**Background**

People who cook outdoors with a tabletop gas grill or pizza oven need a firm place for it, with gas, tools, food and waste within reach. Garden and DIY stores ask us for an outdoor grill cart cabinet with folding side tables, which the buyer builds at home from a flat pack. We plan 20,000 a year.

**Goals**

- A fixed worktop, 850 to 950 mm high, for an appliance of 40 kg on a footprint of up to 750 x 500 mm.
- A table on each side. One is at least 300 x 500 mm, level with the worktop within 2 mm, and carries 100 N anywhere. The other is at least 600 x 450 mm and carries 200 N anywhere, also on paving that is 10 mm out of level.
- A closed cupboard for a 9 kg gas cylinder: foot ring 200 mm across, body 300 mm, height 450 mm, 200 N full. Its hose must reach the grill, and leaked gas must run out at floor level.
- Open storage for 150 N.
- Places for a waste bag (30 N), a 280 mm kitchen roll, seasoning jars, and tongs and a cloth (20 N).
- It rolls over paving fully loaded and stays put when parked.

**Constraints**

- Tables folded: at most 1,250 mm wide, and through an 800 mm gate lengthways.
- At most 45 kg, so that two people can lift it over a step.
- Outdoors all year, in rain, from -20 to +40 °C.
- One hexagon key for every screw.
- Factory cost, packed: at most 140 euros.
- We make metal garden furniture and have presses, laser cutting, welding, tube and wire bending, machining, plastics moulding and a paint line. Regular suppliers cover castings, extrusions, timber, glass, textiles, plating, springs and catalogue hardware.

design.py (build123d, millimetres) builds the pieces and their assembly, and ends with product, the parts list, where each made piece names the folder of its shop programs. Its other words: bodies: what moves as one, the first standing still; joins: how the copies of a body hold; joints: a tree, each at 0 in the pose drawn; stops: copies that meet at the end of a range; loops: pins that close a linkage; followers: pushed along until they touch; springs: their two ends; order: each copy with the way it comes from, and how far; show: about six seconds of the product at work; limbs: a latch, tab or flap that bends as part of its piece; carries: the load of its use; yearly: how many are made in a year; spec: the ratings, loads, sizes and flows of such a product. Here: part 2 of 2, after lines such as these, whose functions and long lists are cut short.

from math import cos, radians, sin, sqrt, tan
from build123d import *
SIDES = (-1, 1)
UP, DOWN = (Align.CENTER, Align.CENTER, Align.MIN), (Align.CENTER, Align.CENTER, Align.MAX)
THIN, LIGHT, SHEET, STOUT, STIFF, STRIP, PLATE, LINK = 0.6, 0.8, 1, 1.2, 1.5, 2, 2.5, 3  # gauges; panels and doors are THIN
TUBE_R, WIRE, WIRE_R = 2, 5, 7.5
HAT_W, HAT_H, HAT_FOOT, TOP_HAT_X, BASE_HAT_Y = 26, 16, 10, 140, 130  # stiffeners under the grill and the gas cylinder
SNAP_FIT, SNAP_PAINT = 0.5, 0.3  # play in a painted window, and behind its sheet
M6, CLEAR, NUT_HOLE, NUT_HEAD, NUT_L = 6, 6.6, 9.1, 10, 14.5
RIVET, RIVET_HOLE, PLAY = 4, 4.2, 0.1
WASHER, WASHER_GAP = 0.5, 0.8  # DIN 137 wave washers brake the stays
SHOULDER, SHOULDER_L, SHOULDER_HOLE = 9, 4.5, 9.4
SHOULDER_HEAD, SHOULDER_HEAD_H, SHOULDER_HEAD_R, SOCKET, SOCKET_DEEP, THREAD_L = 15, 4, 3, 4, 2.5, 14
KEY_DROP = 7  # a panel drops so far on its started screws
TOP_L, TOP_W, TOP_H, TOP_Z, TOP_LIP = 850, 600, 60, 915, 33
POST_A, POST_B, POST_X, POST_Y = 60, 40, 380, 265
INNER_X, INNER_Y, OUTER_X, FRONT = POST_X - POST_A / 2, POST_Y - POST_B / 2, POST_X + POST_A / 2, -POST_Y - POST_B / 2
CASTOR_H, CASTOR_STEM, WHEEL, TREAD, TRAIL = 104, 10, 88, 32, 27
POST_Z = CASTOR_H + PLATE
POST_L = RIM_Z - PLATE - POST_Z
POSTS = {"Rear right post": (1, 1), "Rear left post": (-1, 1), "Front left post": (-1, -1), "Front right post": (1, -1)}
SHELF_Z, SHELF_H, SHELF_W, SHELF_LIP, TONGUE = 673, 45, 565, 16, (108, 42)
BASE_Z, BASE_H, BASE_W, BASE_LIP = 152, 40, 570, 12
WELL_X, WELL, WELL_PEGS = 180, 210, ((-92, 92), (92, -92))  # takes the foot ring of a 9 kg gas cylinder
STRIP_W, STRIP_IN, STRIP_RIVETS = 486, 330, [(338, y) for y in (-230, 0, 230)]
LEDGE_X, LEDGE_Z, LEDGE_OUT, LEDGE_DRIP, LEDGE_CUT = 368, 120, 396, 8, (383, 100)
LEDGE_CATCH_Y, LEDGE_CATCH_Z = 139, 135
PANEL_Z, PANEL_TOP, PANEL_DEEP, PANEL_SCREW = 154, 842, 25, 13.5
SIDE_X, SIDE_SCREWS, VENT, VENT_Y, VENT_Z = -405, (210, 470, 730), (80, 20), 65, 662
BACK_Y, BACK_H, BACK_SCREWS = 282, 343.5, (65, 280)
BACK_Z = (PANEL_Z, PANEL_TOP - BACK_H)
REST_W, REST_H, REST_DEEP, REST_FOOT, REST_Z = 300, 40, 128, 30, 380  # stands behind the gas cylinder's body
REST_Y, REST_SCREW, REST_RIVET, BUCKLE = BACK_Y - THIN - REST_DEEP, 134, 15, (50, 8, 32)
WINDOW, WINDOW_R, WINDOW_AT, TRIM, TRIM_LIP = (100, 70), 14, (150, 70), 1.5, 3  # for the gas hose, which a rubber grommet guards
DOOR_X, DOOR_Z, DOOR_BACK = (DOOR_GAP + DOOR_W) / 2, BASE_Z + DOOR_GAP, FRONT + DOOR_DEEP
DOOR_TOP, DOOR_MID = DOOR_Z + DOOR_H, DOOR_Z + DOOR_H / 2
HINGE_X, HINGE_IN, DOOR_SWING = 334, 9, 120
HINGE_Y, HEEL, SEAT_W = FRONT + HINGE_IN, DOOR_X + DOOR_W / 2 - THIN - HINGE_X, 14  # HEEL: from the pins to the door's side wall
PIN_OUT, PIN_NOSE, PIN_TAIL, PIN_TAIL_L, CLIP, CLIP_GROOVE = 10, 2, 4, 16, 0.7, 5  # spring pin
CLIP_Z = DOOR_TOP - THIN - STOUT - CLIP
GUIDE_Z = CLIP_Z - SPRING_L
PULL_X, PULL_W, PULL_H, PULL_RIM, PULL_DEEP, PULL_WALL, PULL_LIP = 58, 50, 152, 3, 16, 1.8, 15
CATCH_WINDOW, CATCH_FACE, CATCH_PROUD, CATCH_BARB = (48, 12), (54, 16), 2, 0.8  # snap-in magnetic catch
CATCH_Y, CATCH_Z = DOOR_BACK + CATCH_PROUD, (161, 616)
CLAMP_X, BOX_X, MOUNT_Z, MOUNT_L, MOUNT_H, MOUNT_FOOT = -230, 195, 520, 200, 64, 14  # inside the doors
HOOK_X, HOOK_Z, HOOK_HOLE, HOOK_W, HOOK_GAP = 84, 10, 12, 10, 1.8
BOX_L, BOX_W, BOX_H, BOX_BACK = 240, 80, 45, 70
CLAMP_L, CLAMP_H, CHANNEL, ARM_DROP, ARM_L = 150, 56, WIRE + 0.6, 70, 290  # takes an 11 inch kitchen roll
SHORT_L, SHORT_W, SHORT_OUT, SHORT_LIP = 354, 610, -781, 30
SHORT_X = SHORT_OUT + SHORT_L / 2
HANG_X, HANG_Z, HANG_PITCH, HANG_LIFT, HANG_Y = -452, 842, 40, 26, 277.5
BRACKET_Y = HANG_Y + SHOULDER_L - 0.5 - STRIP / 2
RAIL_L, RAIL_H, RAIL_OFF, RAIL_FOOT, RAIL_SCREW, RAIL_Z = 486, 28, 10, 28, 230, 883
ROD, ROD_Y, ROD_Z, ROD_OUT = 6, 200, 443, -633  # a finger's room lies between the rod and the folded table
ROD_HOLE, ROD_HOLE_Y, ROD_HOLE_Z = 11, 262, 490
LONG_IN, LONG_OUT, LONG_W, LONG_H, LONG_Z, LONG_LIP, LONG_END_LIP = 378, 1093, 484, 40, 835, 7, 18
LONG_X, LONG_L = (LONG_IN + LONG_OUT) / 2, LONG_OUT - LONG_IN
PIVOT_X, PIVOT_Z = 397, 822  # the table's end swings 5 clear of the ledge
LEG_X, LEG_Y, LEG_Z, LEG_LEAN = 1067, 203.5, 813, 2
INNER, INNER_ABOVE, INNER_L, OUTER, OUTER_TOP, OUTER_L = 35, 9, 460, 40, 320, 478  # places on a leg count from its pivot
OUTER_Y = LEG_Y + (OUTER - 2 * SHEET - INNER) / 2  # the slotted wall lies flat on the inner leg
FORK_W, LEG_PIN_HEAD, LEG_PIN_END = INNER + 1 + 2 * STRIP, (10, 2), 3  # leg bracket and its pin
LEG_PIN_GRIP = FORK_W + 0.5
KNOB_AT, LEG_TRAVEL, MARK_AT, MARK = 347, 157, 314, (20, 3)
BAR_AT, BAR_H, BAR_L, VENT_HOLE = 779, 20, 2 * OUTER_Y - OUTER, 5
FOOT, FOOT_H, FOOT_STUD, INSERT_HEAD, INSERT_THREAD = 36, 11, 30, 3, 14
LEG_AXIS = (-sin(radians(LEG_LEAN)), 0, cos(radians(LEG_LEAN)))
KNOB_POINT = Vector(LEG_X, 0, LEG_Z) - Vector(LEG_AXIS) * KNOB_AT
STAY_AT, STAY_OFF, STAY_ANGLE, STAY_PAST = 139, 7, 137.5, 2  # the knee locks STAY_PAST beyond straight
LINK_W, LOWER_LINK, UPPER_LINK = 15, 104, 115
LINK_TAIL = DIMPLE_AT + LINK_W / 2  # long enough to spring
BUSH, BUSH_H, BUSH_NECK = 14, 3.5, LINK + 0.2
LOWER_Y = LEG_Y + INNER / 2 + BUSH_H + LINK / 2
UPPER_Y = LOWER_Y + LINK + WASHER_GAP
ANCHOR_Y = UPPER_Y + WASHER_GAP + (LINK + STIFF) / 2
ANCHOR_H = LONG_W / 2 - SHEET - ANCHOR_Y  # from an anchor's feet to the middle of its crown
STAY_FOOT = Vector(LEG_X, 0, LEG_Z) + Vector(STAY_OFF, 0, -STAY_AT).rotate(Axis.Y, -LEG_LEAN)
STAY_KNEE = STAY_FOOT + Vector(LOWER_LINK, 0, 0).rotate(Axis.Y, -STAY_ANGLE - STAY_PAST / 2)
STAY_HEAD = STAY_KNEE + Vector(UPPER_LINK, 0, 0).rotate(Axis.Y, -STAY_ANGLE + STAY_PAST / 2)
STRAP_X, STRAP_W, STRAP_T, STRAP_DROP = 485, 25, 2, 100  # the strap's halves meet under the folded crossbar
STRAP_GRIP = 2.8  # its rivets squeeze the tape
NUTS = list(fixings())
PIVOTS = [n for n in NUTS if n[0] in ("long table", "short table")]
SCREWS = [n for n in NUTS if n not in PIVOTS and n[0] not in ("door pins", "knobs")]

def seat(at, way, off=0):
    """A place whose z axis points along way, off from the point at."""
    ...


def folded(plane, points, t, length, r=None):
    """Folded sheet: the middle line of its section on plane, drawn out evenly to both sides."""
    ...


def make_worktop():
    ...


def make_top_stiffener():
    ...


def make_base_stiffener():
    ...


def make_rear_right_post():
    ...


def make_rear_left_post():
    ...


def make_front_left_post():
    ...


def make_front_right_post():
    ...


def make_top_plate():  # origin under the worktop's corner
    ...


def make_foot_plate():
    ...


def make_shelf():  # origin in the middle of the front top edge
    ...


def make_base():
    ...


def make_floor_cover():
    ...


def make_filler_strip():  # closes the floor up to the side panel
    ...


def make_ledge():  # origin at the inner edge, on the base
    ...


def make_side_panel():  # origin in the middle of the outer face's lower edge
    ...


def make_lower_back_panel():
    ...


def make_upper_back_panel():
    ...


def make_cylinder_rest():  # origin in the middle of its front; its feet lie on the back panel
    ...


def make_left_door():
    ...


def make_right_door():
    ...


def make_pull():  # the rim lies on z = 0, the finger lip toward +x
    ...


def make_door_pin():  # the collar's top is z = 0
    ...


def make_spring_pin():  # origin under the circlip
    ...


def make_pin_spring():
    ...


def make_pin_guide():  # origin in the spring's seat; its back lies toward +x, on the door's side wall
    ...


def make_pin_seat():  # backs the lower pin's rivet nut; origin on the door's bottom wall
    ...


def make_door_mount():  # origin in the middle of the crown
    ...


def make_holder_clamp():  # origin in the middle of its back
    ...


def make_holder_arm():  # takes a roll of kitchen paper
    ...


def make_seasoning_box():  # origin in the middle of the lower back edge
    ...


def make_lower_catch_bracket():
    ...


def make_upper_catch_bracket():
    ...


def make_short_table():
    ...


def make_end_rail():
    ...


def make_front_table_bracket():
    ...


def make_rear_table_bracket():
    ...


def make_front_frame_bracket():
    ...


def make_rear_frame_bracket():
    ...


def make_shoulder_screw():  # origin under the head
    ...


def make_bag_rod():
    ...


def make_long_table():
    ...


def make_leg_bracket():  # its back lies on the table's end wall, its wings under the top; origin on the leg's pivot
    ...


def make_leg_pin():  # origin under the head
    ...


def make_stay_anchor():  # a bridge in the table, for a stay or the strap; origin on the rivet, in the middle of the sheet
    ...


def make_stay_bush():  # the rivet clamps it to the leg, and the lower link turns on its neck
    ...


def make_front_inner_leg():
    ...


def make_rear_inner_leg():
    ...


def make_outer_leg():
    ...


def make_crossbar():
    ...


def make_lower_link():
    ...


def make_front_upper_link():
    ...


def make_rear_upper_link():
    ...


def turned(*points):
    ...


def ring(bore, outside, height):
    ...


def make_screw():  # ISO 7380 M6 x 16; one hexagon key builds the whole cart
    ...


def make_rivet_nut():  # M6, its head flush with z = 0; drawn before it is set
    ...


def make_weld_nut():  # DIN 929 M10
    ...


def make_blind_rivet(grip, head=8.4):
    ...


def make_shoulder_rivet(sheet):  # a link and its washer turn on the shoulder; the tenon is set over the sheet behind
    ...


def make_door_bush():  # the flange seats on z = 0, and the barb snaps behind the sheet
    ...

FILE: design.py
def make_grommet():  # on the outer face of the sheet, which lies toward -z
    with BuildPart() as grommet:
        with BuildSketch(Plane.XY.offset(TRIM)):
            RectangleRounded(*WINDOW, WINDOW_R)
            offset(amount=TRIM_LIP)
            RectangleRounded(*(size - 2 * TRIM for size in WINDOW), WINDOW_R - TRIM, mode=Mode.SUBTRACT)
        extrude(amount=-2 * TRIM - THIN)
        with BuildSketch():
            Rectangle(*(2 * size for size in WINDOW))
            RectangleRounded(*WINDOW, WINDOW_R, mode=Mode.SUBTRACT)
        extrude(amount=-THIN, mode=Mode.SUBTRACT)
    return grommet.part


def make_circlip():  # DIN 6799 5
    with BuildPart() as clip:
        add(ring(CLIP_GROOVE, 11, CLIP))
        Box(11, 4.2, 3, align=(Align.MIN, Align.CENTER, Align.CENTER), mode=Mode.SUBTRACT)
    return clip.part


def make_catch():  # the flange seats on z = 0, the poles face +z
    length, width = (size - SNAP_FIT for size in CATCH_WINDOW)
    end, grip = length / 2, STOUT + SNAP_PAINT
    with BuildPart() as catch:
        with BuildSketch():
            RectangleRounded(*CATCH_FACE, 1.5)
        extrude(amount=CATCH_PROUD - 0.5)
        with BuildSketch():
            RectangleRounded(length, width, 1)
        extrude(amount=-14)
        with GridLocations(0, 7, 1, 2):
            Box(42, 1.5, CATCH_PROUD, align=UP)
        with BuildSketch(Plane.XZ):  # snap arms
            Polygon((end, -grip), (end, -8), (end + CATCH_BARB, -grip), align=None)
            mirror(about=Plane.YZ)
        extrude(amount=3, both=True)
    return catch.part


def make_knob():  # the hub seats on z = 0
    with BuildPart() as knob:
        with BuildSketch(Plane.XY.offset(4)):
            Circle(18)
            with PolarLocations(23.5, 7):
                Circle(7.5, mode=Mode.SUBTRACT)
            fillet(vertices(), 2)
        extrude(amount=11)
        Cylinder(8, 4, align=UP)
        Cylinder(M6 / 2, 16, align=DOWN)
        with Locations((0, 0, 15)):
            Hole(9, 4)
    return knob.part


def make_tube_insert():  # the tube's end lies on z = 0; the ribs are 39 across and drawn as they bend in the tube
    bore = OUTER - 2 * SHEET
    with BuildPart() as insert:
        for size, r, height in ((OUTER, TUBE_R, -INSERT_HEAD), (bore - 2.4, 1, 20)):
            with BuildSketch():
                RectangleRounded(size, size, r)
            extrude(amount=height)
        with BuildSketch(*[Plane.XY.offset(z) for z in (4, 8, 12, 16)]):
            RectangleRounded(bore, bore, TUBE_R - SHEET)
        extrude(amount=1)
        with Locations((0, 0, INSERT_THREAD)):
            Box(bore - 6, bore - 6, 10, align=UP, mode=Mode.SUBTRACT)
        Hole(4)
        with Locations((12, 12)):  # drains the leg
            Hole(2)
    return insert.part


def make_foot():  # stands on z = 0
    return turned((0, 0), (FOOT / 2, 0), (FOOT / 2, 5), (FOOT / 2 - 3, 8), (7, 8), (7, FOOT_H), (4, FOOT_H), (4, FOOT_H + FOOT_STUD), (0, FOOT_H + FOOT_STUD))


def make_strap():
    t = STRAP_T
    with BuildPart() as strap:
        add(folded(Plane.XZ, [(-9, -t / 2), (12, -t / 2), (12, -STRAP_DROP)], t, STRAP_W))
        Hole(RIVET_HOLE / 2, t)
    return strap.part


def make_cylinder_strap():  # drawn closed round the cylinder's place; origin as the rest's
    t, end = STRAP_T, REST_RIVET + 10
    x = (REST_W + t) / 2
    front = -REST_Y - x
    with BuildPart() as strap:
        add(folded(Plane.XY, [(-x, end), (-x, front), (x, front), (x, end)], t, STRAP_W, r=REST_W / 2 - 10))
        with Locations((0, front + t / 2, 0)):
            Box(*BUCKLE, align=(Align.CENTER, Align.MAX, Align.CENTER))
        with Locations(seat((0, REST_RIVET, 0), (1, 0, 0))):
            Hole(RIVET_HOLE / 2, REST_W)
    return strap.part


AXLE = (-TRAIL, 0, WHEEL / 2 - CASTOR_H)


def make_castor_head():  # seats on z = 0
    return turned((0, -12.2), (8.5, -12.2), (8.5, -10.2), (6, -10.2), (6, -4), (27, -4), (27, -2), (24, 0), (5, 0), (5, 24), (4, 25), (0, 25))


def make_castor_fork():
    half = TREAD / 2 + 2
    with BuildPart() as fork:
        add(turned((6.1, -10), (26, -10), (29, -7), (29, -4.2), (6.1, -4.2)))
        with BuildSketch(*[Plane.XZ.offset(s * (half + PLATE / 2)) for s in SIDES]):  # cheeks
            Polygon((-42, -8), (-38, AXLE[2] - 5), (-20, AXLE[2] - 10), (18, -18), (18, -8), align=None)
            fillet(vertices().sort_by(Axis.Y)[:2], 9)
        extrude(amount=PLATE / 2, both=True)
        with BuildSketch(Plane.XZ):
            Polygon((-22, -8), (-80, -8), (-99, -13), (-99, -15.5), (-80, -10.5), (-22, -10.5), align=None)
        extrude(amount=half + PLATE, both=True)
        with BuildSketch(*[Plane.XZ.offset(s * (half + PLATE / 2)) for s in SIDES]):
            Polygon((-88, -12), (-66, -20), (-58, -32), (-50, -22), (-40, -22), (-40, -9), (-80, -9), align=None)
        extrude(amount=PLATE / 2, both=True)
        with Locations(Location(AXLE, (90, 0, 0))):
            Cylinder(4, 2 * half)
            with Locations((0, 0, half + 3), (0, 0, -half - 3)):
                Cylinder(6.5, 5)
    return fork.part


def make_castor_wheel():
    with BuildPart() as wheel:
        with Locations(Location(AXLE, (90, 0, 0))):
            Cylinder(WHEEL / 2, TREAD)
            fillet(edges().filter_by(GeomType.CIRCLE), 4)
            Cylinder(33, TREAD, mode=Mode.SUBTRACT)
            Cylinder(33, TREAD - 6)
            Cylinder(21, TREAD)
            Cylinder(9, TREAD + 3.6)
            Cylinder(4.1, 2 * TREAD, mode=Mode.SUBTRACT)
    return wheel.part


def on_stay(point, y):
    return (point.X, y, point.Z)


if __name__ == "__main__":
    corners = list(POSTS.values())
    castors = [Pos(sx * POST_X, sy * POST_Y, CASTOR_H) for sx, sy in corners]
    posts = [place * Pos(0, 0, PLATE) for place in castors]
    hinges = [Pos(s * HINGE_X, HINGE_Y) for s in SIDES]
    legs = Pos(LEG_X, 0, LEG_Z) * Rot(0, -LEG_LEAN, 0)
    foot_at = (LEG_Z - FOOT / 2 * sin(radians(LEG_LEAN))) / cos(radians(LEG_LEAN))
    straps = [Pos(LONG_IN + LONG_END_LIP / 2, 0, LONG_Z - LONG_H), Pos(STRAP_X, 0, LONG_Z - SHEET - ANCHOR_H - STIFF / 2) * Rot(0, 0, 180)]
    leg_pins = [Plane((LEG_X, s * (LEG_Y - FORK_W / 2), LEG_Z), x_dir=(0, 0, 1), z_dir=(0, -s, 0)).location for s in SIDES]
    heels = [place * Rot(0, 0, 90 - 90 * s) for s, place in zip(SIDES, hinges)]
    stay_feet = [seat(on_stay(STAY_FOOT, s * (LOWER_Y - LINK / 2)), (0, s, 0)) for s in SIDES]
    hook_z = MOUNT_Z + HOOK_Z - sqrt(PLAY * (HOOK_GAP - PLAY))  # the hooks' curls lie on the holes' lower edges
    top_plate, foot_plate, pull, mount = make_top_plate(), make_foot_plate(), make_pull(), make_door_mount()
    door_pin, spring_pin, spring, guide, clip = make_door_pin(), make_spring_pin(), make_pin_spring(), make_pin_guide(), make_circlip()
    leg_bracket, anchor, outer_leg, lower_link = make_leg_bracket(), make_stay_anchor(), make_outer_leg(), make_lower_link()
    screw, shoulder_screw, nut, catch, knob = make_screw(), make_shoulder_screw(), make_rivet_nut(), make_catch(), make_knob()
    head, fork, wheel = make_castor_head(), make_castor_fork(), make_castor_wheel()
    assembly = Compound(children=[
        Pos(0, 0, TOP_Z) * make_worktop(),  # Worktop-1
        *[Pos(s * TOP_HAT_X, 0, TOP_Z - SHEET) * Rot(0, 0, 90) * make_top_stiffener() for s in SIDES],  # Top stiffener
        posts[0] * make_rear_right_post(),  # Rear right post-1
        posts[1] * make_rear_left_post(),  # Rear left post-1
        posts[2] * make_front_left_post(),  # Front left post-1
        posts[3] * make_front_right_post(),  # Front right post-1
        *[Pos(sx * TOP_L / 2, sy * TOP_W / 2, POST_Z + POST_L) * Rot(0, 0, 180 + 90 * i) * top_plate for i, (sx, sy) in enumerate(corners)],  # Top plate
        *[place * foot_plate for place in castors],  # Foot plate
        *[place * make_weld_nut() for place in posts],  # Weld nut
        Pos(0, FRONT, SHELF_Z) * make_shelf(),  # Shelf-1
        Pos(0, 0, BASE_Z) * make_base(),  # Base-1
        *[Pos(0, s * BASE_HAT_Y, BASE_Z - SHEET) * make_base_stiffener() for s in SIDES],  # Base stiffener
        Pos(WELL_X, 0, BASE_Z) * make_floor_cover(),  # Floor cover-1
        Pos(-STRIP_IN, 0, BASE_Z) * make_filler_strip(),  # Filler strip-1
        Pos(STRIP_IN, 0, BASE_Z) * make_ledge(),  # Ledge-1
        *[Pos(s * x, y, BASE_Z + STOUT) * make_blind_rivet(SHEET + STOUT) for s in SIDES for x, y in STRIP_RIVETS],  # Strip rivet

        Pos(SIDE_X, 0, PANEL_Z) * make_side_panel(),  # Side panel-1
        Pos(0, BACK_Y, BACK_Z[0]) * make_lower_back_panel(),  # Lower back panel-1
        Pos(0, BACK_Y, BACK_Z[1]) * make_upper_back_panel(),  # Upper back panel-1
        Pos(WINDOW_AT[0], BACK_Y, BACK_Z[1] + WINDOW_AT[1]) * Rot(-90, 0, 0) * make_grommet(),  # Window grommet-1
        Pos(WELL_X, REST_Y, REST_Z) * make_cylinder_rest(),  # Cylinder rest-1
        Pos(WELL_X, REST_Y, REST_Z) * make_cylinder_strap(),  # Cylinder strap-1
        Pos(0, CATCH_Y, CATCH_Z[0]) * make_lower_catch_bracket(),  # Lower catch bracket-1
        Pos(0, CATCH_Y, CATCH_Z[1]) * make_upper_catch_bracket(),  # Upper catch bracket-1
        *[Pos(0, CATCH_Y, z) * Rot(90, 0, 0) * catch for z in CATCH_Z],  # Magnetic catch
        *[Pos(LEDGE_X, s * LEDGE_CATCH_Y, LEDGE_CATCH_Z) * Rot(90, 90, 0) * catch for s in SIDES],  # Magnetic catch
        Pos(-DOOR_X, FRONT, DOOR_MID) * make_left_door(),  # Left door-1
        Pos(DOOR_X, FRONT, DOOR_MID) * make_right_door(),  # Right door-1
        *[Pos(s * PULL_X, FRONT, DOOR_MID) * Rot(90, 0, 90 + 90 * s) * pull for s in SIDES],  # Pull
        *[place * Pos(0, 0, DOOR_Z) * door_pin for place in hinges],  # Door pin
        *[place * seat((0, 0, z), (0, 0, way)) * make_door_bush() for z, way in ((BASE_Z, 1), (SHELF_Z - SHELF_H, -1)) for place in hinges],  # Door bush
        *[place * Pos(0, 0, CLIP_Z) * spring_pin for place in hinges],  # Spring pin
        *[place * Pos(0, 0, CLIP_Z) * clip for place in heels],  # Circlip
        *[place * Pos(0, 0, GUIDE_Z) * spring for place in hinges],  # Pin spring
        *[place * Pos(0, 0, GUIDE_Z) * guide for place in heels],  # Pin guide
        *[place * Pos(0, 0, DOOR_Z + THIN) * make_pin_seat() for place in heels],  # Pin seat
        *[Pos(x, DOOR_BACK, MOUNT_Z) * mount for x in (CLAMP_X, BOX_X)],  # Door mount
        Pos(CLAMP_X, DOOR_BACK, MOUNT_Z) * make_holder_clamp(),  # Holder clamp-1
        Pos(CLAMP_X, DOOR_BACK + CHANNEL / 2, MOUNT_Z) * make_holder_arm(),  # Holder arm-1
        Pos(BOX_X, DOOR_BACK + PLAY, hook_z - BOX_BACK) * make_seasoning_box(),  # Seasoning box-1

        Pos(SHORT_X, 0, TOP_Z) * make_short_table(),  # Short table-1
        Pos(SHORT_OUT, 0, RAIL_Z) * make_end_rail(),  # End rail-1
        Pos(HANG_X, -BRACKET_Y, HANG_Z) * make_front_table_bracket(),  # Front table bracket-1
        Pos(HANG_X, BRACKET_Y, HANG_Z) * make_rear_table_bracket(),  # Rear table bracket-1
        Pos(HANG_X, -HANG_Y, HANG_Z) * make_front_frame_bracket(),  # Front frame bracket-1
        Pos(HANG_X, HANG_Y, HANG_Z) * make_rear_frame_bracket(),  # Rear frame bracket-1
        Pos(-OUTER_X, 0, ROD_Z) * make_bag_rod(),  # Bag rod-1
        Pos(LONG_X, 0, LONG_Z) * make_long_table(),  # Long table-1
        *[place * make_strap() for place in straps],  # Leg strap
        *[place * seat((0, 0, sheet - STRAP_GRIP), (0, 0, -1)) * make_blind_rivet(STRAP_GRIP, 12) for place, sheet in zip(straps, (SHEET, STIFF))],  # Strap rivet
        *[seat((WELL_X + s * REST_W / 2, REST_Y + REST_RIVET, REST_Z), (s, 0, 0), STRAP_GRIP - SHEET) * make_blind_rivet(STRAP_GRIP, 12) for s in SIDES],  # Strap rivet
        *[Pos(LEG_X, s * LEG_Y, LEG_Z) * leg_bracket for s in SIDES],  # Leg bracket
        *[place * make_leg_pin() for place in leg_pins],  # Leg pin
        *[place * Pos(0, 0, -LEG_PIN_GRIP - CLIP) * clip for place in leg_pins],  # Circlip
        legs * Pos(0, -LEG_Y) * make_front_inner_leg(),  # Front inner leg-1
        legs * Pos(0, LEG_Y) * make_rear_inner_leg(),  # Rear inner leg-1
        *[legs * Pos(0, s * OUTER_Y, -OUTER_TOP) * Rot(0, 0, 90 - 90 * s) * outer_leg for s in SIDES],  # Outer leg
        legs * Pos(0, 0, -BAR_AT) * make_crossbar(),  # Crossbar-1
        *[legs * Pos(0, s * OUTER_Y, -OUTER_TOP - OUTER_L) * make_tube_insert() for s in SIDES],  # Tube insert
        *[legs * Pos(0, s * OUTER_Y, -foot_at) * make_foot() for s in SIDES],  # Foot
        *[seat(at, way, grip) * knob for use, _, at, way, grip in NUTS if use == "knobs"],  # Knob
        *[Pos(on_stay(STAY_HEAD, s * ANCHOR_Y)) * Rot(0, 0, 90 - 90 * s) * anchor for s in SIDES],  # Stay anchor
        straps[1] * Pos(0, 0, STIFF / 2) * Rot(90, 90, 0) * anchor,  # Stay anchor-3
        Pos(on_stay(STAY_HEAD, -UPPER_Y)) * Rot(0, 180 - STAY_ANGLE + STAY_PAST / 2, 0) * make_front_upper_link(),  # Front upper link-1
        Pos(on_stay(STAY_HEAD, UPPER_Y)) * Rot(0, 180 - STAY_ANGLE + STAY_PAST / 2, 0) * make_rear_upper_link(),  # Rear upper link-1
        *[Pos(on_stay(STAY_FOOT, s * LOWER_Y)) * Rot(0, -STAY_ANGLE - STAY_PAST / 2, 0) * lower_link for s in SIDES],  # Lower link
        *[seat(on_stay(STAY_HEAD, s * UPPER_Y), (0, -s, 0), LINK / 2) * make_shoulder_rivet(STIFF) for s in SIDES],  # Anchor rivet
        *[seat(on_stay(STAY_KNEE, s * LOWER_Y), (0, -s, 0), LINK / 2) * make_shoulder_rivet(LINK) for s in SIDES],  # Knee rivet
        *[seat(on_stay(p, s * y), (0, s, 0), LINK / 2) * ring(6.4, 12, WASHER) for p, y in ((STAY_HEAD, UPPER_Y), (STAY_KNEE, LOWER_Y)) for s in SIDES],  # Stay washer
        *[place * make_stay_bush() for place in stay_feet],  # Stay bush
        *[place * Pos(0, 0, BUSH_NECK) * make_blind_rivet(BUSH_NECK + BUSH_H + STOUT) for place in stay_feet],  # Bush rivet
        *[place * head for place in castors],  # Castor head
        *[place * fork for place in castors],  # Castor fork
        *[place * wheel for place in castors],  # Castor wheel
        *[seat(at, way) * nut for _, _, at, way, _ in NUTS],  # Rivet nut
        *[seat(at, way, grip) * screw for _, _, at, way, grip in SCREWS],  # Screw
        *[seat(at, way, grip) * shoulder_screw for _, _, at, way, grip in PIVOTS],  # Shoulder screw
    ])

# ---- The product
STAINLESS, PAINTED, PLATED = ("stainless steel 430", "brushed stainless steel"), ("steel DC01", "light grey paint"), ("steel DC01", "zinc steel")
STRUCTURAL, HEADED, DRAWN = ("mild steel S235", PAINTED[1]), ("cold-heading steel C10C", "zinc steel"), ("stainless steel 304", "stainless steel")
MADE = {
    STAINLESS: ["Worktop", "Top stiffener", "Short table", "End rail", "Long table", "Leg bracket", "Stay anchor"],
    PAINTED: ["Shelf", "Base", "Base stiffener", "Floor cover", "Filler strip", "Ledge", "Side panel", "Lower back panel", "Upper back panel", "Cylinder rest", "Left door", "Right door",
              "Pin guide", "Pin seat", "Door mount", "Holder clamp", "Seasoning box", "Lower catch bracket", "Upper catch bracket"],
    PLATED: ["Front table bracket", "Rear table bracket"],
    (STRUCTURAL[0], PLATED[1]): ["Lower link", "Front upper link", "Rear upper link"],
    STRUCTURAL: [*POSTS, "Top plate", "Foot plate", "Front inner leg", "Rear inner leg", "Outer leg", "Crossbar", "Front frame bracket", "Rear frame bracket"],
    HEADED: ["Shoulder screw", "Leg pin", "Stay bush"],
    ("bolt steel 23MnB4", "zinc steel"): ["Door pin", "Spring pin"],
    DRAWN: ["Bag rod", "Holder arm", "Pin spring"],
    ("ASA", "dark grey plastic"): ["Pull"]}
CASTOR = "swivel castor 88 x 32, stem M10 x 25, brake, 120 kg"
HANDS = (("front", "Front", 1, -1), ("rear", "Rear", 2, 1))
DOORS = (("left", "Left", 1, -1), ("right", "Right", 2, 1))
KNEE_FOLD, KNOB_TURN, KNOB_OFF, FOOT_OFF = 173.7, 180, 7 * 360, 24 * 360
SHORTENED = {"front knob": KNOB_TURN, "rear knob": KNOB_TURN, "telescope": LEG_TRAVEL}


def thread(male, d, pitch, z0, z1):
    return [{"male": male, "d": d, "pitch": pitch, "from": [0, 0, z0], "to": [0, 0, z1]}]


def bought(name, material="zinc steel", finish="zinc steel", **more):
    return {"bought": name, "material": material, "finish": finish, **more}


def some(name, *numbers):
    return [f"{name}-{n}" for n in numbers]


def put(copies, way, travel=40):
    return {"put": copies.split(", ") if isinstance(copies, str) else copies, "from": way, "travel": travel}


def nuts(*hosts):
    return [f"Rivet nut-{i}" for i, n in enumerate(NUTS, 1) if n[1] in hosts]


def screws(*uses):
    return [f"{name}-{i}" for name, rows in (("Screw", SCREWS), ("Shoulder screw", PIVOTS)) for i, n in enumerate(rows, 1) if n[0] in uses]


def fit(copies, *further):
    """Steps that put rivet nuts or screws in, one step for each way that they face; further: the moves that lead out of a tray."""
    ways = {}
    for copy in copies:
        name, number = copy.rsplit("-", 1)
        ways.setdefault({"Rivet nut": NUTS, "Screw": SCREWS, "Shoulder screw": PIVOTS}[name][int(number) - 1][3], []).append(copy)
    return [{"put": same, "path": [Vector(way) * (28 if "Shoulder" in same[0] else 22), *further]} for way, same in ways.items()]


def tray_screws(use):
    """These come up into the tray beside its lips: first the rear posts' screws, then the front posts'."""
    copies = screws(use)
    return fit(copies[:4], (0, -40, 0), (0, 0, -60)) + fit(copies[4:], (0, 40, 0), (0, 0, -60))


X, Y, Z, NX, NY, NZ = (1, 0, 0), (0, 1, 0), (0, 0, 1), (-1, 0, 0), (0, -1, 0), (0, 0, -1)
LEG_DOWN, STAY_WAY = tuple(-v for v in LEG_AXIS), (STAY_KNEE - STAY_HEAD).normalized()

pieces = {name: {"folder": name.lower().replace(" ", "_"), "material": material, "finish": finish} for (material, finish), names in MADE.items() for name in names}
pieces["Door pin"]["threads"] = thread(True, M6, 1, 1.5, THREAD_L)
pieces["Shoulder screw"]["threads"] = thread(True, M6, 1, -SHOULDER_L - 1.5, -SHOULDER_L - THREAD_L)
pieces |= {
    "Screw": {"bought": "ISO7380 M6x16", "finish": "zinc steel"},
    "Rivet nut": bought("blind rivet nut M6, small countersunk head, knurled, sheet 0.5-3, steel", grams=3.4, threads=thread(False, M6, 1, 6.5 - NUT_L, -NUT_L)),
    "Weld nut": bought("hexagon weld nut DIN 929 M10", "mild steel S235", PAINTED[1], grams=10, threads=thread(False, CASTOR_STEM, 1.5, 0, 8)),
    "Strip rivet": bought("steel blind rivet 4 x 6, dome, zinc steel, grip 1 to 2.5", grams=1.1, set=True),
    "Strap rivet": bought("steel blind rivet 4 x 8, large flange 12, zinc steel, grip 2.5 to 4.5", grams=1.8, set=True),
    "Bush rivet": bought("steel blind rivet 4 x 12, dome, zinc steel, grip 6.5 to 8.5", grams=1.7, set=True),
    "Anchor rivet": bought("steel shoulder rivet, shoulder 6 x 3.8, tenon 4 x 5.5", grams=2.3, set=True),
    "Knee rivet": bought("steel shoulder rivet, shoulder 6 x 3.8, tenon 4 x 7", grams=2.5, set=True),
    "Stay washer": {"bought": "DIN137 M6", "finish": "zinc flake steel"},
    "Door bush": bought("snap-in flanged bush 6 x 8 x 4, flange 12, for 1 mm sheet, nylon", "PA6", "dark grey plastic", grams=0.2),
    "Window grommet": bought("rubber grommet for a 100 x 70 window, 0.6 to 1 mm panel, EPDM", "rubber EPDM", "black rubber", grams=6),
    "Circlip": {"bought": "DIN6799 5", "finish": "zinc flake steel"},
    "Magnetic catch": bought("snap-in magnetic catch for a 48 x 12 window, 2 kg", "ABS", "dark grey plastic", grams=20),
    "Knob": bought("lobed clamping knob 36, M6 x 16 stud", "PA6", "dark grey plastic", grams=18, threads=thread(True, M6, 1, 0, -16)),
    "Tube insert": bought("ribbed threaded insert for tube 40 x 40 x 1, M8, with drain hole", "PA6", "dark grey plastic", grams=22, threads=thread(False, 8, 1.25, -INSERT_HEAD, INSERT_THREAD)),
    "Foot": bought("screw foot M8 x 30, base 36, 100 kg", "PA6", "dark grey plastic", grams=20, threads=thread(True, 8, 1.25, FOOT_H, FOOT_H + FOOT_STUD)),
    "Leg strap": bought("back-to-back hook-and-loop tape 25 x 120", "fabric", "black fabric", grams=2),
    "Cylinder strap": bought("polyester webbing strap 25 x 900, with side-release buckle", "fabric", "black fabric", grams=50),
    "Castor head": bought(CASTOR, grams=80, threads=thread(True, CASTOR_STEM, 1.5, 0, 25)),
    "Castor fork": bought(CASTOR, grams=200),
    "Castor wheel": bought(CASTOR, "rubber", "grey", grams=160)}

bodies = {
    "frame": ["Worktop-1"],
    "short table": ["Short table-1", "End rail-1", "Front table bracket-1", "Rear table bracket-1", *nuts("Short table-1"), *screws("rail", "table brackets")],
    "long table": ["Long table-1", "Stay anchor-3", *some("Circlip", 3, 4),
                   *[c for name in ("Leg bracket", "Leg pin", "Stay anchor", "Anchor rivet", "Stay washer", "Leg strap", "Strap rivet") for c in some(name, 1, 2)]],
    "legs": ["Front inner leg-1", "Rear inner leg-1", *nuts("Front inner leg-1", "Rear inner leg-1"), *[c for name in ("Stay bush", "Bush rivet") for c in some(name, 1, 2)]],
    "lower legs": ["Crossbar-1", *[c for name in ("Outer leg", "Tube insert") for c in some(name, 1, 2)]],
    # The front and the rear stay are separate, but the leg frame makes them move alike
    "upper links": ["Front upper link-1", "Rear upper link-1", *some("Knee rivet", 1, 2), *some("Stay washer", 3, 4)],
    "lower links": some("Lower link", 1, 2),
    "holder arm": ["Holder arm-1"]}
joins = [[f"Rivet nut-{i}", n[1], "crimp"] for i, n in enumerate(NUTS, 1)]
joins += [["Magnetic catch-1", "Lower catch bracket-1", "snap"], ["Magnetic catch-2", "Upper catch bracket-1", "snap"], ["Magnetic catch-3", "Ledge-1", "snap"], ["Magnetic catch-4", "Ledge-1", "snap"],
          ["Floor cover-1", "Base-1", "rests"], ["Seasoning box-1", "Door mount-2", "rests"], ["Bag rod-1", "Front left post-1", "rests"], ["Bag rod-1", "Rear left post-1", "rests"]]
joins += [[copy, f"{name}-1", "weld"] for name, hat in (("Worktop", "Top stiffener"), ("Base", "Base stiffener")) for copy in some(hat, 1, 2)]  # spot welds
joins += [[f"Door bush-{i}", host, "snap"] for i, host in enumerate(("Base-1", "Base-1", "Shelf-1", "Shelf-1"), 1)]
joins += [["Window grommet-1", "Upper back panel-1", "snap"], ["Stay anchor-3", "Long table-1", "weld"]]  # spot welds
joins += [[copy, "Cylinder strap-1", "stake"] for copy in some("Strap rivet", 3, 4)]
joints = [
    # Level, the notch locks the short table; while it is lifted and turned, only the hand holds it
    {"name": "short table", "type": "turn-slide", "on": "frame", "moves": "short table", "at": [HANG_X, 0, HANG_Z - HANG_LIFT], "axis": Z, "about": NY,
     "range": {"slide": [0, HANG_LIFT], "turn": [0, 90]}, "after": {"short table.slide": HANG_LIFT}, "holds_by": ["Front table bracket-1", "Shoulder screw-4"]},
    # The long table stands on its legs or hangs on two magnets, and is in the hand between; it lifts with its legs out as well
    {"name": "long table", "type": "hinge", "on": "frame", "moves": "long table", "at": [PIVOT_X, 0, PIVOT_Z], "axis": Y, "range": [-27, 90],
     "after": {**SHORTENED, "knees": KNEE_FOLD}, "holds_by": "hand"},
    # The next two hinges don't turn all round: the knees' range limits them
    {"name": "legs", "type": "hinge", "on": "long table", "moves": "legs", "at": [LEG_X, 0, LEG_Z], "axis": Y},
    {"name": "stays", "type": "hinge", "on": "long table", "moves": "upper links", "at": STAY_HEAD, "axis": NY},
    # Open, the dimples lock the knees past centre; folded, the strap ties the legs in; between, the hand holds them
    {"name": "knees", "type": "hinge", "on": "upper links", "moves": "lower links", "at": STAY_KNEE, "axis": Y, "range": [0, KNEE_FOLD],
     "after": {**SHORTENED, "long table": 0}, "holds_by": ["Front upper link-1", "Lower link-1"]},
    {"name": "telescope", "type": "slide", "on": "legs", "moves": "lower legs", "at": KNOB_POINT, "axis": LEG_AXIS, "range": [0, LEG_TRAVEL],
     "after": {"front knob": KNOB_TURN, "rear knob": KNOB_TURN}, "holds_by": ["Knob-1", "Outer leg-1"]}]
stops = [{"joint": "long table", "at": 90, "between": ["Long table-1", "Magnetic catch-3"]},
         {"joint": "short table.slide", "at": 0, "between": ["Front table bracket-1", "Shoulder screw-3"]},
         {"joint": "short table.turn", "at": 90, "between": ["Front table bracket-1", "Shoulder screw-4"]},
         {"joint": "knees", "at": 0, "between": ["front detent", "Lower link-1"]},
         {"joint": "knees", "at": KNEE_FOLD, "between": ["Outer leg-1", "Long table-1"]},
         {"joint": "telescope", "at": 0, "between": ["Outer leg-1", "Knob-1"]}, {"joint": "telescope", "at": LEG_TRAVEL, "between": ["Outer leg-1", "Knob-1"]}]
loops = [{"between": ["lower links", "legs"], "at": STAY_FOOT, "axis": Y}]
springs, limbs, followers, order = [], [], [], []

for i, (name, (sx, sy)) in enumerate(POSTS.items(), 1):
    joins += [[f"Top plate-{i}", f"{name}-1", "weld"], [f"Foot plate-{i}", f"{name}-1", "weld"], [f"Weld nut-{i}", f"Foot plate-{i}", "weld"]]  # MIG; the nut by projection welding
    bodies |= {f"fork {i}": [f"Castor fork-{i}"], f"wheel {i}": [f"Castor wheel-{i}"]}
    joints += [{"name": f"swivel {i}", "type": "hinge", "on": "frame", "moves": f"fork {i}", "at": [sx * POST_X, sy * POST_Y, CASTOR_H], "axis": Z},
               {"name": f"wheel {i}", "type": "hinge", "on": f"fork {i}", "moves": f"wheel {i}", "at": [sx * POST_X - TRAIL, sy * POST_Y, WHEEL / 2], "axis": Y}]
    order.append({"group": name, "steps": [{"put": [f"Foot plate-{i}"]}, put(f"Weld nut-{i}", Z), put(f"{name}-1", Z), put(f"Top plate-{i}", Z), *fit(nuts(f"{name}-1"))]})

for hand, Hand, i, s in DOORS:
    door_copy, hinge = f"{Hand} door-1", [s * HINGE_X, HINGE_Y]
    if s < 0:
        inside = [*fit(nuts("Door mount-1")), put("Holder arm-1", Y), put("Holder clamp-1", Y), *fit(screws("clamp"))]
    else:
        inside = [{"put": ["Seasoning box-1"], "path": [[0, 0, 8.5], [0, 60, 0]]}]
    bodies[f"{hand} door"] = [door_copy, *[f"{name}-{i}" for name in ("Pull", "Door pin", "Pin guide", "Pin seat", "Pin spring", "Door mount")], *nuts(door_copy, f"Door mount-{i}"),
                              *(["Holder clamp-1", *screws("clamp")] if s < 0 else ["Seasoning box-1"])]
    bodies[f"{hand} spring pin"] = [f"Spring pin-{i}", f"Circlip-{i}"]
    joins += [[f"{name}-{i}", door_copy, "weld"] for name in ("Door mount", "Pin guide", "Pin seat")]  # spot welds
    joins.append([f"Pull-{i}", door_copy, "snap"])
    joints += [{"name": f"{hand} door", "type": "hinge", "on": "frame", "moves": f"{hand} door", "at": [*hinge, DOOR_MID], "axis": [0, 0, s], "range": [0, DOOR_SWING]},
               {"name": f"{hand} spring pin", "type": "slide", "on": f"{hand} door", "moves": f"{hand} spring pin", "at": [*hinge, CLIP_Z], "axis": NZ, "range": [0, PIN_OUT]}]
    stops += [{"joint": f"{hand} door", "at": 0, "between": [door_copy, "Magnetic catch-1"]}, {"joint": f"{hand} door", "at": DOOR_SWING, "between": [door_copy, f"Front {hand} post-1"]},
              {"joint": f"{hand} spring pin", "at": 0, "between": [f"Circlip-{i}", f"Pin guide-{i}"]}, {"joint": f"{hand} spring pin", "at": PIN_OUT, "between": [f"Spring pin-{i}", f"Pin guide-{i}"]}]
    springs.append({"copy": f"Pin spring-{i}", "from": [f"{hand} door", [*hinge, GUIDE_Z]], "to": [f"{hand} spring pin", [*hinge, CLIP_Z]]})
    order.append({"group": f"{hand} door", "steps": [
        {"put": [door_copy]}, {"put": [f"Pin guide-{i}"], "path": [[0, 0, -20], [0, 40, 0]]}, {"put": [f"Pin seat-{i}"], "path": [[0, 0, 20], [0, 40, 0]]},
        put(f"Door mount-{i}", Y), *fit(nuts(door_copy)), put(f"Pull-{i}", NY),
        {"put": [f"Pin spring-{i}"], "path": [[-s * 20, 0, 0], [0, 0, -20], [0, 40, 0]]}, put(f"Spring pin-{i}", Z, 50),
        {"put": [f"Circlip-{i}"], "path": [[-s * 20, 0, 0], [0, 0, -30], [0, 40, 0]]}, put(f"Door pin-{i}", NZ), *inside]})
joints.append({"name": "holder arm", "type": "hinge", "on": "left door", "moves": "holder arm", "at": [CLAMP_X, DOOR_BACK + CHANNEL / 2, MOUNT_Z], "axis": X, "slack": True})

weld_steps, leg_steps = [], []
for hand, Hand, i, s in HANDS:
    out, inward, leg = (0, s, 0), (0, -s, 0), f"{Hand} inner leg-1"
    bodies |= {f"{hand} knob": [f"Knob-{i}"], f"{hand} foot": [f"Foot-{i}"]}
    joins += [[f"Leg bracket-{i}", "Long table-1", "weld"], [f"Stay anchor-{i}", "Long table-1", "weld"]]  # spot welds
    joins += [[f"Outer leg-{i}", "Crossbar-1", "weld"], [f"Tube insert-{i}", f"Outer leg-{i}", "press"]]  # the crossbar by MIG
    joins += [[f"Anchor rivet-{i}", f"Stay anchor-{i}", "stake"], [f"Knee rivet-{i}", f"{Hand} upper link-1", "stake"], [f"Strap rivet-{i}", f"Leg strap-{i}", "stake"]]
    limbs.append({"name": f"{hand} detent", "of": f"{Hand} upper link-1", "box": [[UPPER_LINK + RIVET, -LINK_W, -LINK_W], [UPPER_LINK + LINK_TAIL + 1, LINK_W, LINK_W]],
                  "at": on_stay(STAY_KNEE + STAY_WAY * RIVET, s * UPPER_Y), "axis": STAY_WAY.cross(Vector(out)), "range": [0, 0.55]})
    followers.append({"joint": f"{hand} detent", "between": [f"{hand} detent", f"Lower link-{i}"], "toward": -1})
    knob_point = on_stay(KNOB_POINT, s * OUTER_Y)
    joints += [{"name": f"{hand} knob", "type": "screw", "on": "legs", "moves": f"{hand} knob", "at": knob_point, "axis": inward, "pitch": 1, "range": [0, KNOB_OFF], "comes_out": True},
               {"name": f"{hand} foot", "type": "screw", "on": "lower legs", "moves": f"{hand} foot", "at": knob_point, "axis": LEG_DOWN, "pitch": 1.25, "range": [0, FOOT_OFF],
                "after": SHORTENED, "comes_out": True}]  # the first 12 mm level the table
    order += [{"group": f"{hand} stay", "steps": [{"put": [f"Stay anchor-{i}"]}, put(f"Stay washer-{i}", inward), put(f"{Hand} upper link-1", inward), put(f"Anchor rivet-{i}", inward),
                                                  put(f"Stay washer-{i + 2}", inward), put(f"Lower link-{i}", inward), put(f"Knee rivet-{i}", inward)]},
              {"group": f"{hand} leg", "steps": [{"put": [leg]}, *fit(nuts(leg))]}]
    weld_steps += [{"put": [f"Leg bracket-{i}"], "path": [[-30, 0, 0], [0, -s * 20, 0], [0, 0, -60]]}, {"put": [f"@{hand} stay"], "path": [[0, -s * 20, 0], [0, 0, -60]]}]
    leg_steps += [put(f"Stay bush-{i}", inward), put(f"@{hand} leg", NZ, 60), put(f"Leg pin-{i}", inward, 50), put(f"Circlip-{i + 2}", NZ), put(f"Bush rivet-{i}", out)]

order += [
    # A painted weldment is coated before its nuts, inserts and catches go in
    {"group": "lower legs", "steps": [{"put": ["Crossbar-1"]}, put("Outer leg-1", NY), put("Outer leg-2", Y), put(some("Tube insert", 1, 2), LEG_DOWN), put(some("Foot", 1, 2), LEG_DOWN)]},
    {"group": "long table", "steps": [
        {"put": ["Long table-1"]}, put("Stay anchor-3", NZ, 60), *weld_steps, *leg_steps,
        put("@lower legs", LEG_DOWN, 160), put("Knob-1", Y), put("Knob-2", NY), put(some("Leg strap", 1, 2), NZ), put(some("Strap rivet", 1, 2), NZ)]},

    {"group": "shelf", "steps": [{"put": ["Shelf-1"]}, *fit(nuts("Shelf-1")), put("Upper catch bracket-1", NZ), *fit(screws("upper catch")), put("Magnetic catch-2", NY),
                                 put(some("Door bush", 3, 4), NZ)]},
    {"group": "lower catch bracket", "steps": [{"put": ["Lower catch bracket-1"]}, *fit(nuts("Lower catch bracket-1"))]},
    {"group": "cylinder rest", "steps": [{"put": ["Cylinder rest-1"]}, *fit(nuts("Cylinder rest-1")), put("Cylinder strap-1", NY), put("Strap rivet-3", NX), put("Strap rivet-4", X)]},
    {"group": "base", "steps": [{"put": ["Base-1"]}, put(some("Base stiffener", 1, 2), NZ, 60), put("Filler strip-1, Ledge-1", Z, 60),
                                put(some("Strip rivet", *range(1, 7)), Z), put(some("Magnetic catch", 3, 4), X),
                                put("@lower catch bracket", NZ, 60), *fit(screws("lower catch")), put("Magnetic catch-1", NY), put(some("Door bush", 1, 2), Z)]},
    {"group": "short table", "steps": [{"put": ["Short table-1"]}, *fit(nuts("Short table-1")), put("Front table bracket-1, Rear table bracket-1", NZ), put("End rail-1", NX), *fit(screws("table brackets", "rail"))]},
    *[{"group": f"{hand} frame bracket", "steps": [{"put": [f"{Hand} frame bracket-1"]}, *fit(nuts(f"{Hand} frame bracket-1"))]} for hand, Hand, _, _ in HANDS],
    {"put": ["Worktop-1"]},
    *[{"put": [f"Top stiffener-{i}"], "turn": {"at": [s * TOP_HAT_X, 0, TOP_Z], "axis": Z, "angle": 36}, "path": [[0, 0, -80]]} for i, s in enumerate(SIDES, 1)],
    *fit(nuts("Worktop-1")), *[put(f"@{name}", NZ) for name in POSTS], *fit(screws("posts")),
    # The panels' screws are started first, and tightened once the panels hang on them
    *fit(screws("side")), {"put": ["Side panel-1"], "path": [[0, 0, KEY_DROP], [-40, 0, 0]]}, put("@shelf", NY, 620), *tray_screws("shelf"),
    *fit(screws("back")), *[{"put": [f"{name} back panel-1"], "path": [[0, 0, KEY_DROP], [0, 40, 0]]} for name in ("Lower", "Upper")], put("Window grommet-1", Y),
    put("@cylinder rest", NY, 600), *fit(screws("cylinder rest")),
    # The buyer hangs the doors after the base, pressing the spring pins down
    put("@left door", NZ, 560), put("@right door", NZ, 560), put("@base", NZ, 100), *tray_screws("base"),
    *[put([f"Castor {part}-{i}" for part in ("head", "fork", "wheel")], NZ) for i in range(1, 5)],
    {"put": ["Floor cover-1"], "path": [[0, 0, 20], [400, 0, 0]]}, put("@long table", X, 60), *fit(screws("long table"), (20, 0, 0), (0, 0, -60)),
    put("@front frame bracket", NX), put("@rear frame bracket", NX), *fit(screws("frame brackets")), put("@short table", NX, 80), *fit(screws("short table")),
    {"put": ["Bag rod-1"], "turn": {"at": [1 - OUTER_X, 0, ROD_HOLE_Z + 3], "axis": Y, "angle": 75}, "path": [[-57, 0, -10]]}]

product = {
    "name": "Outdoor grill cart with folding side tables", "yearly": 20000,
    "pieces": pieces, "bodies": bodies, "joins": joins, "joints": joints, "stops": stops, "loops": loops, "springs": springs, "limbs": limbs, "followers": followers, "order": order,
    "carries": [{"on": ["Worktop-1"], "newtons": 400}, {"on": ["Long table-1"], "newtons": 200}, {"on": ["Short table-1"], "newtons": 100},
                {"on": ["Shelf-1"], "newtons": 150}, {"on": ["Base-1"], "newtons": 200}, {"on": ["Bag rod-1"], "newtons": 30}],
    "spec": {"size": [1900, 610, TOP_Z], "grams": 44200,
             "work": [{"drive": "knees", "by": "hand", "out": "legs", "travel": 90}]},
    "show": [{"move": {"left door": 100, "right door": 100, "front knob": KNOB_TURN, "rear knob": KNOB_TURN}, "seconds": 1},
             {"move": {"telescope": LEG_TRAVEL, "short table.slide": HANG_LIFT}, "seconds": 1},
             {"move": {"knees": KNEE_FOLD, "long table": 0, "short table.turn": 90}, "seconds": 1.5},
             {"move": {"long table": 90}, "seconds": 1.5},
             {"move": {"left door": 0, "right door": 0}, "seconds": 1}]}
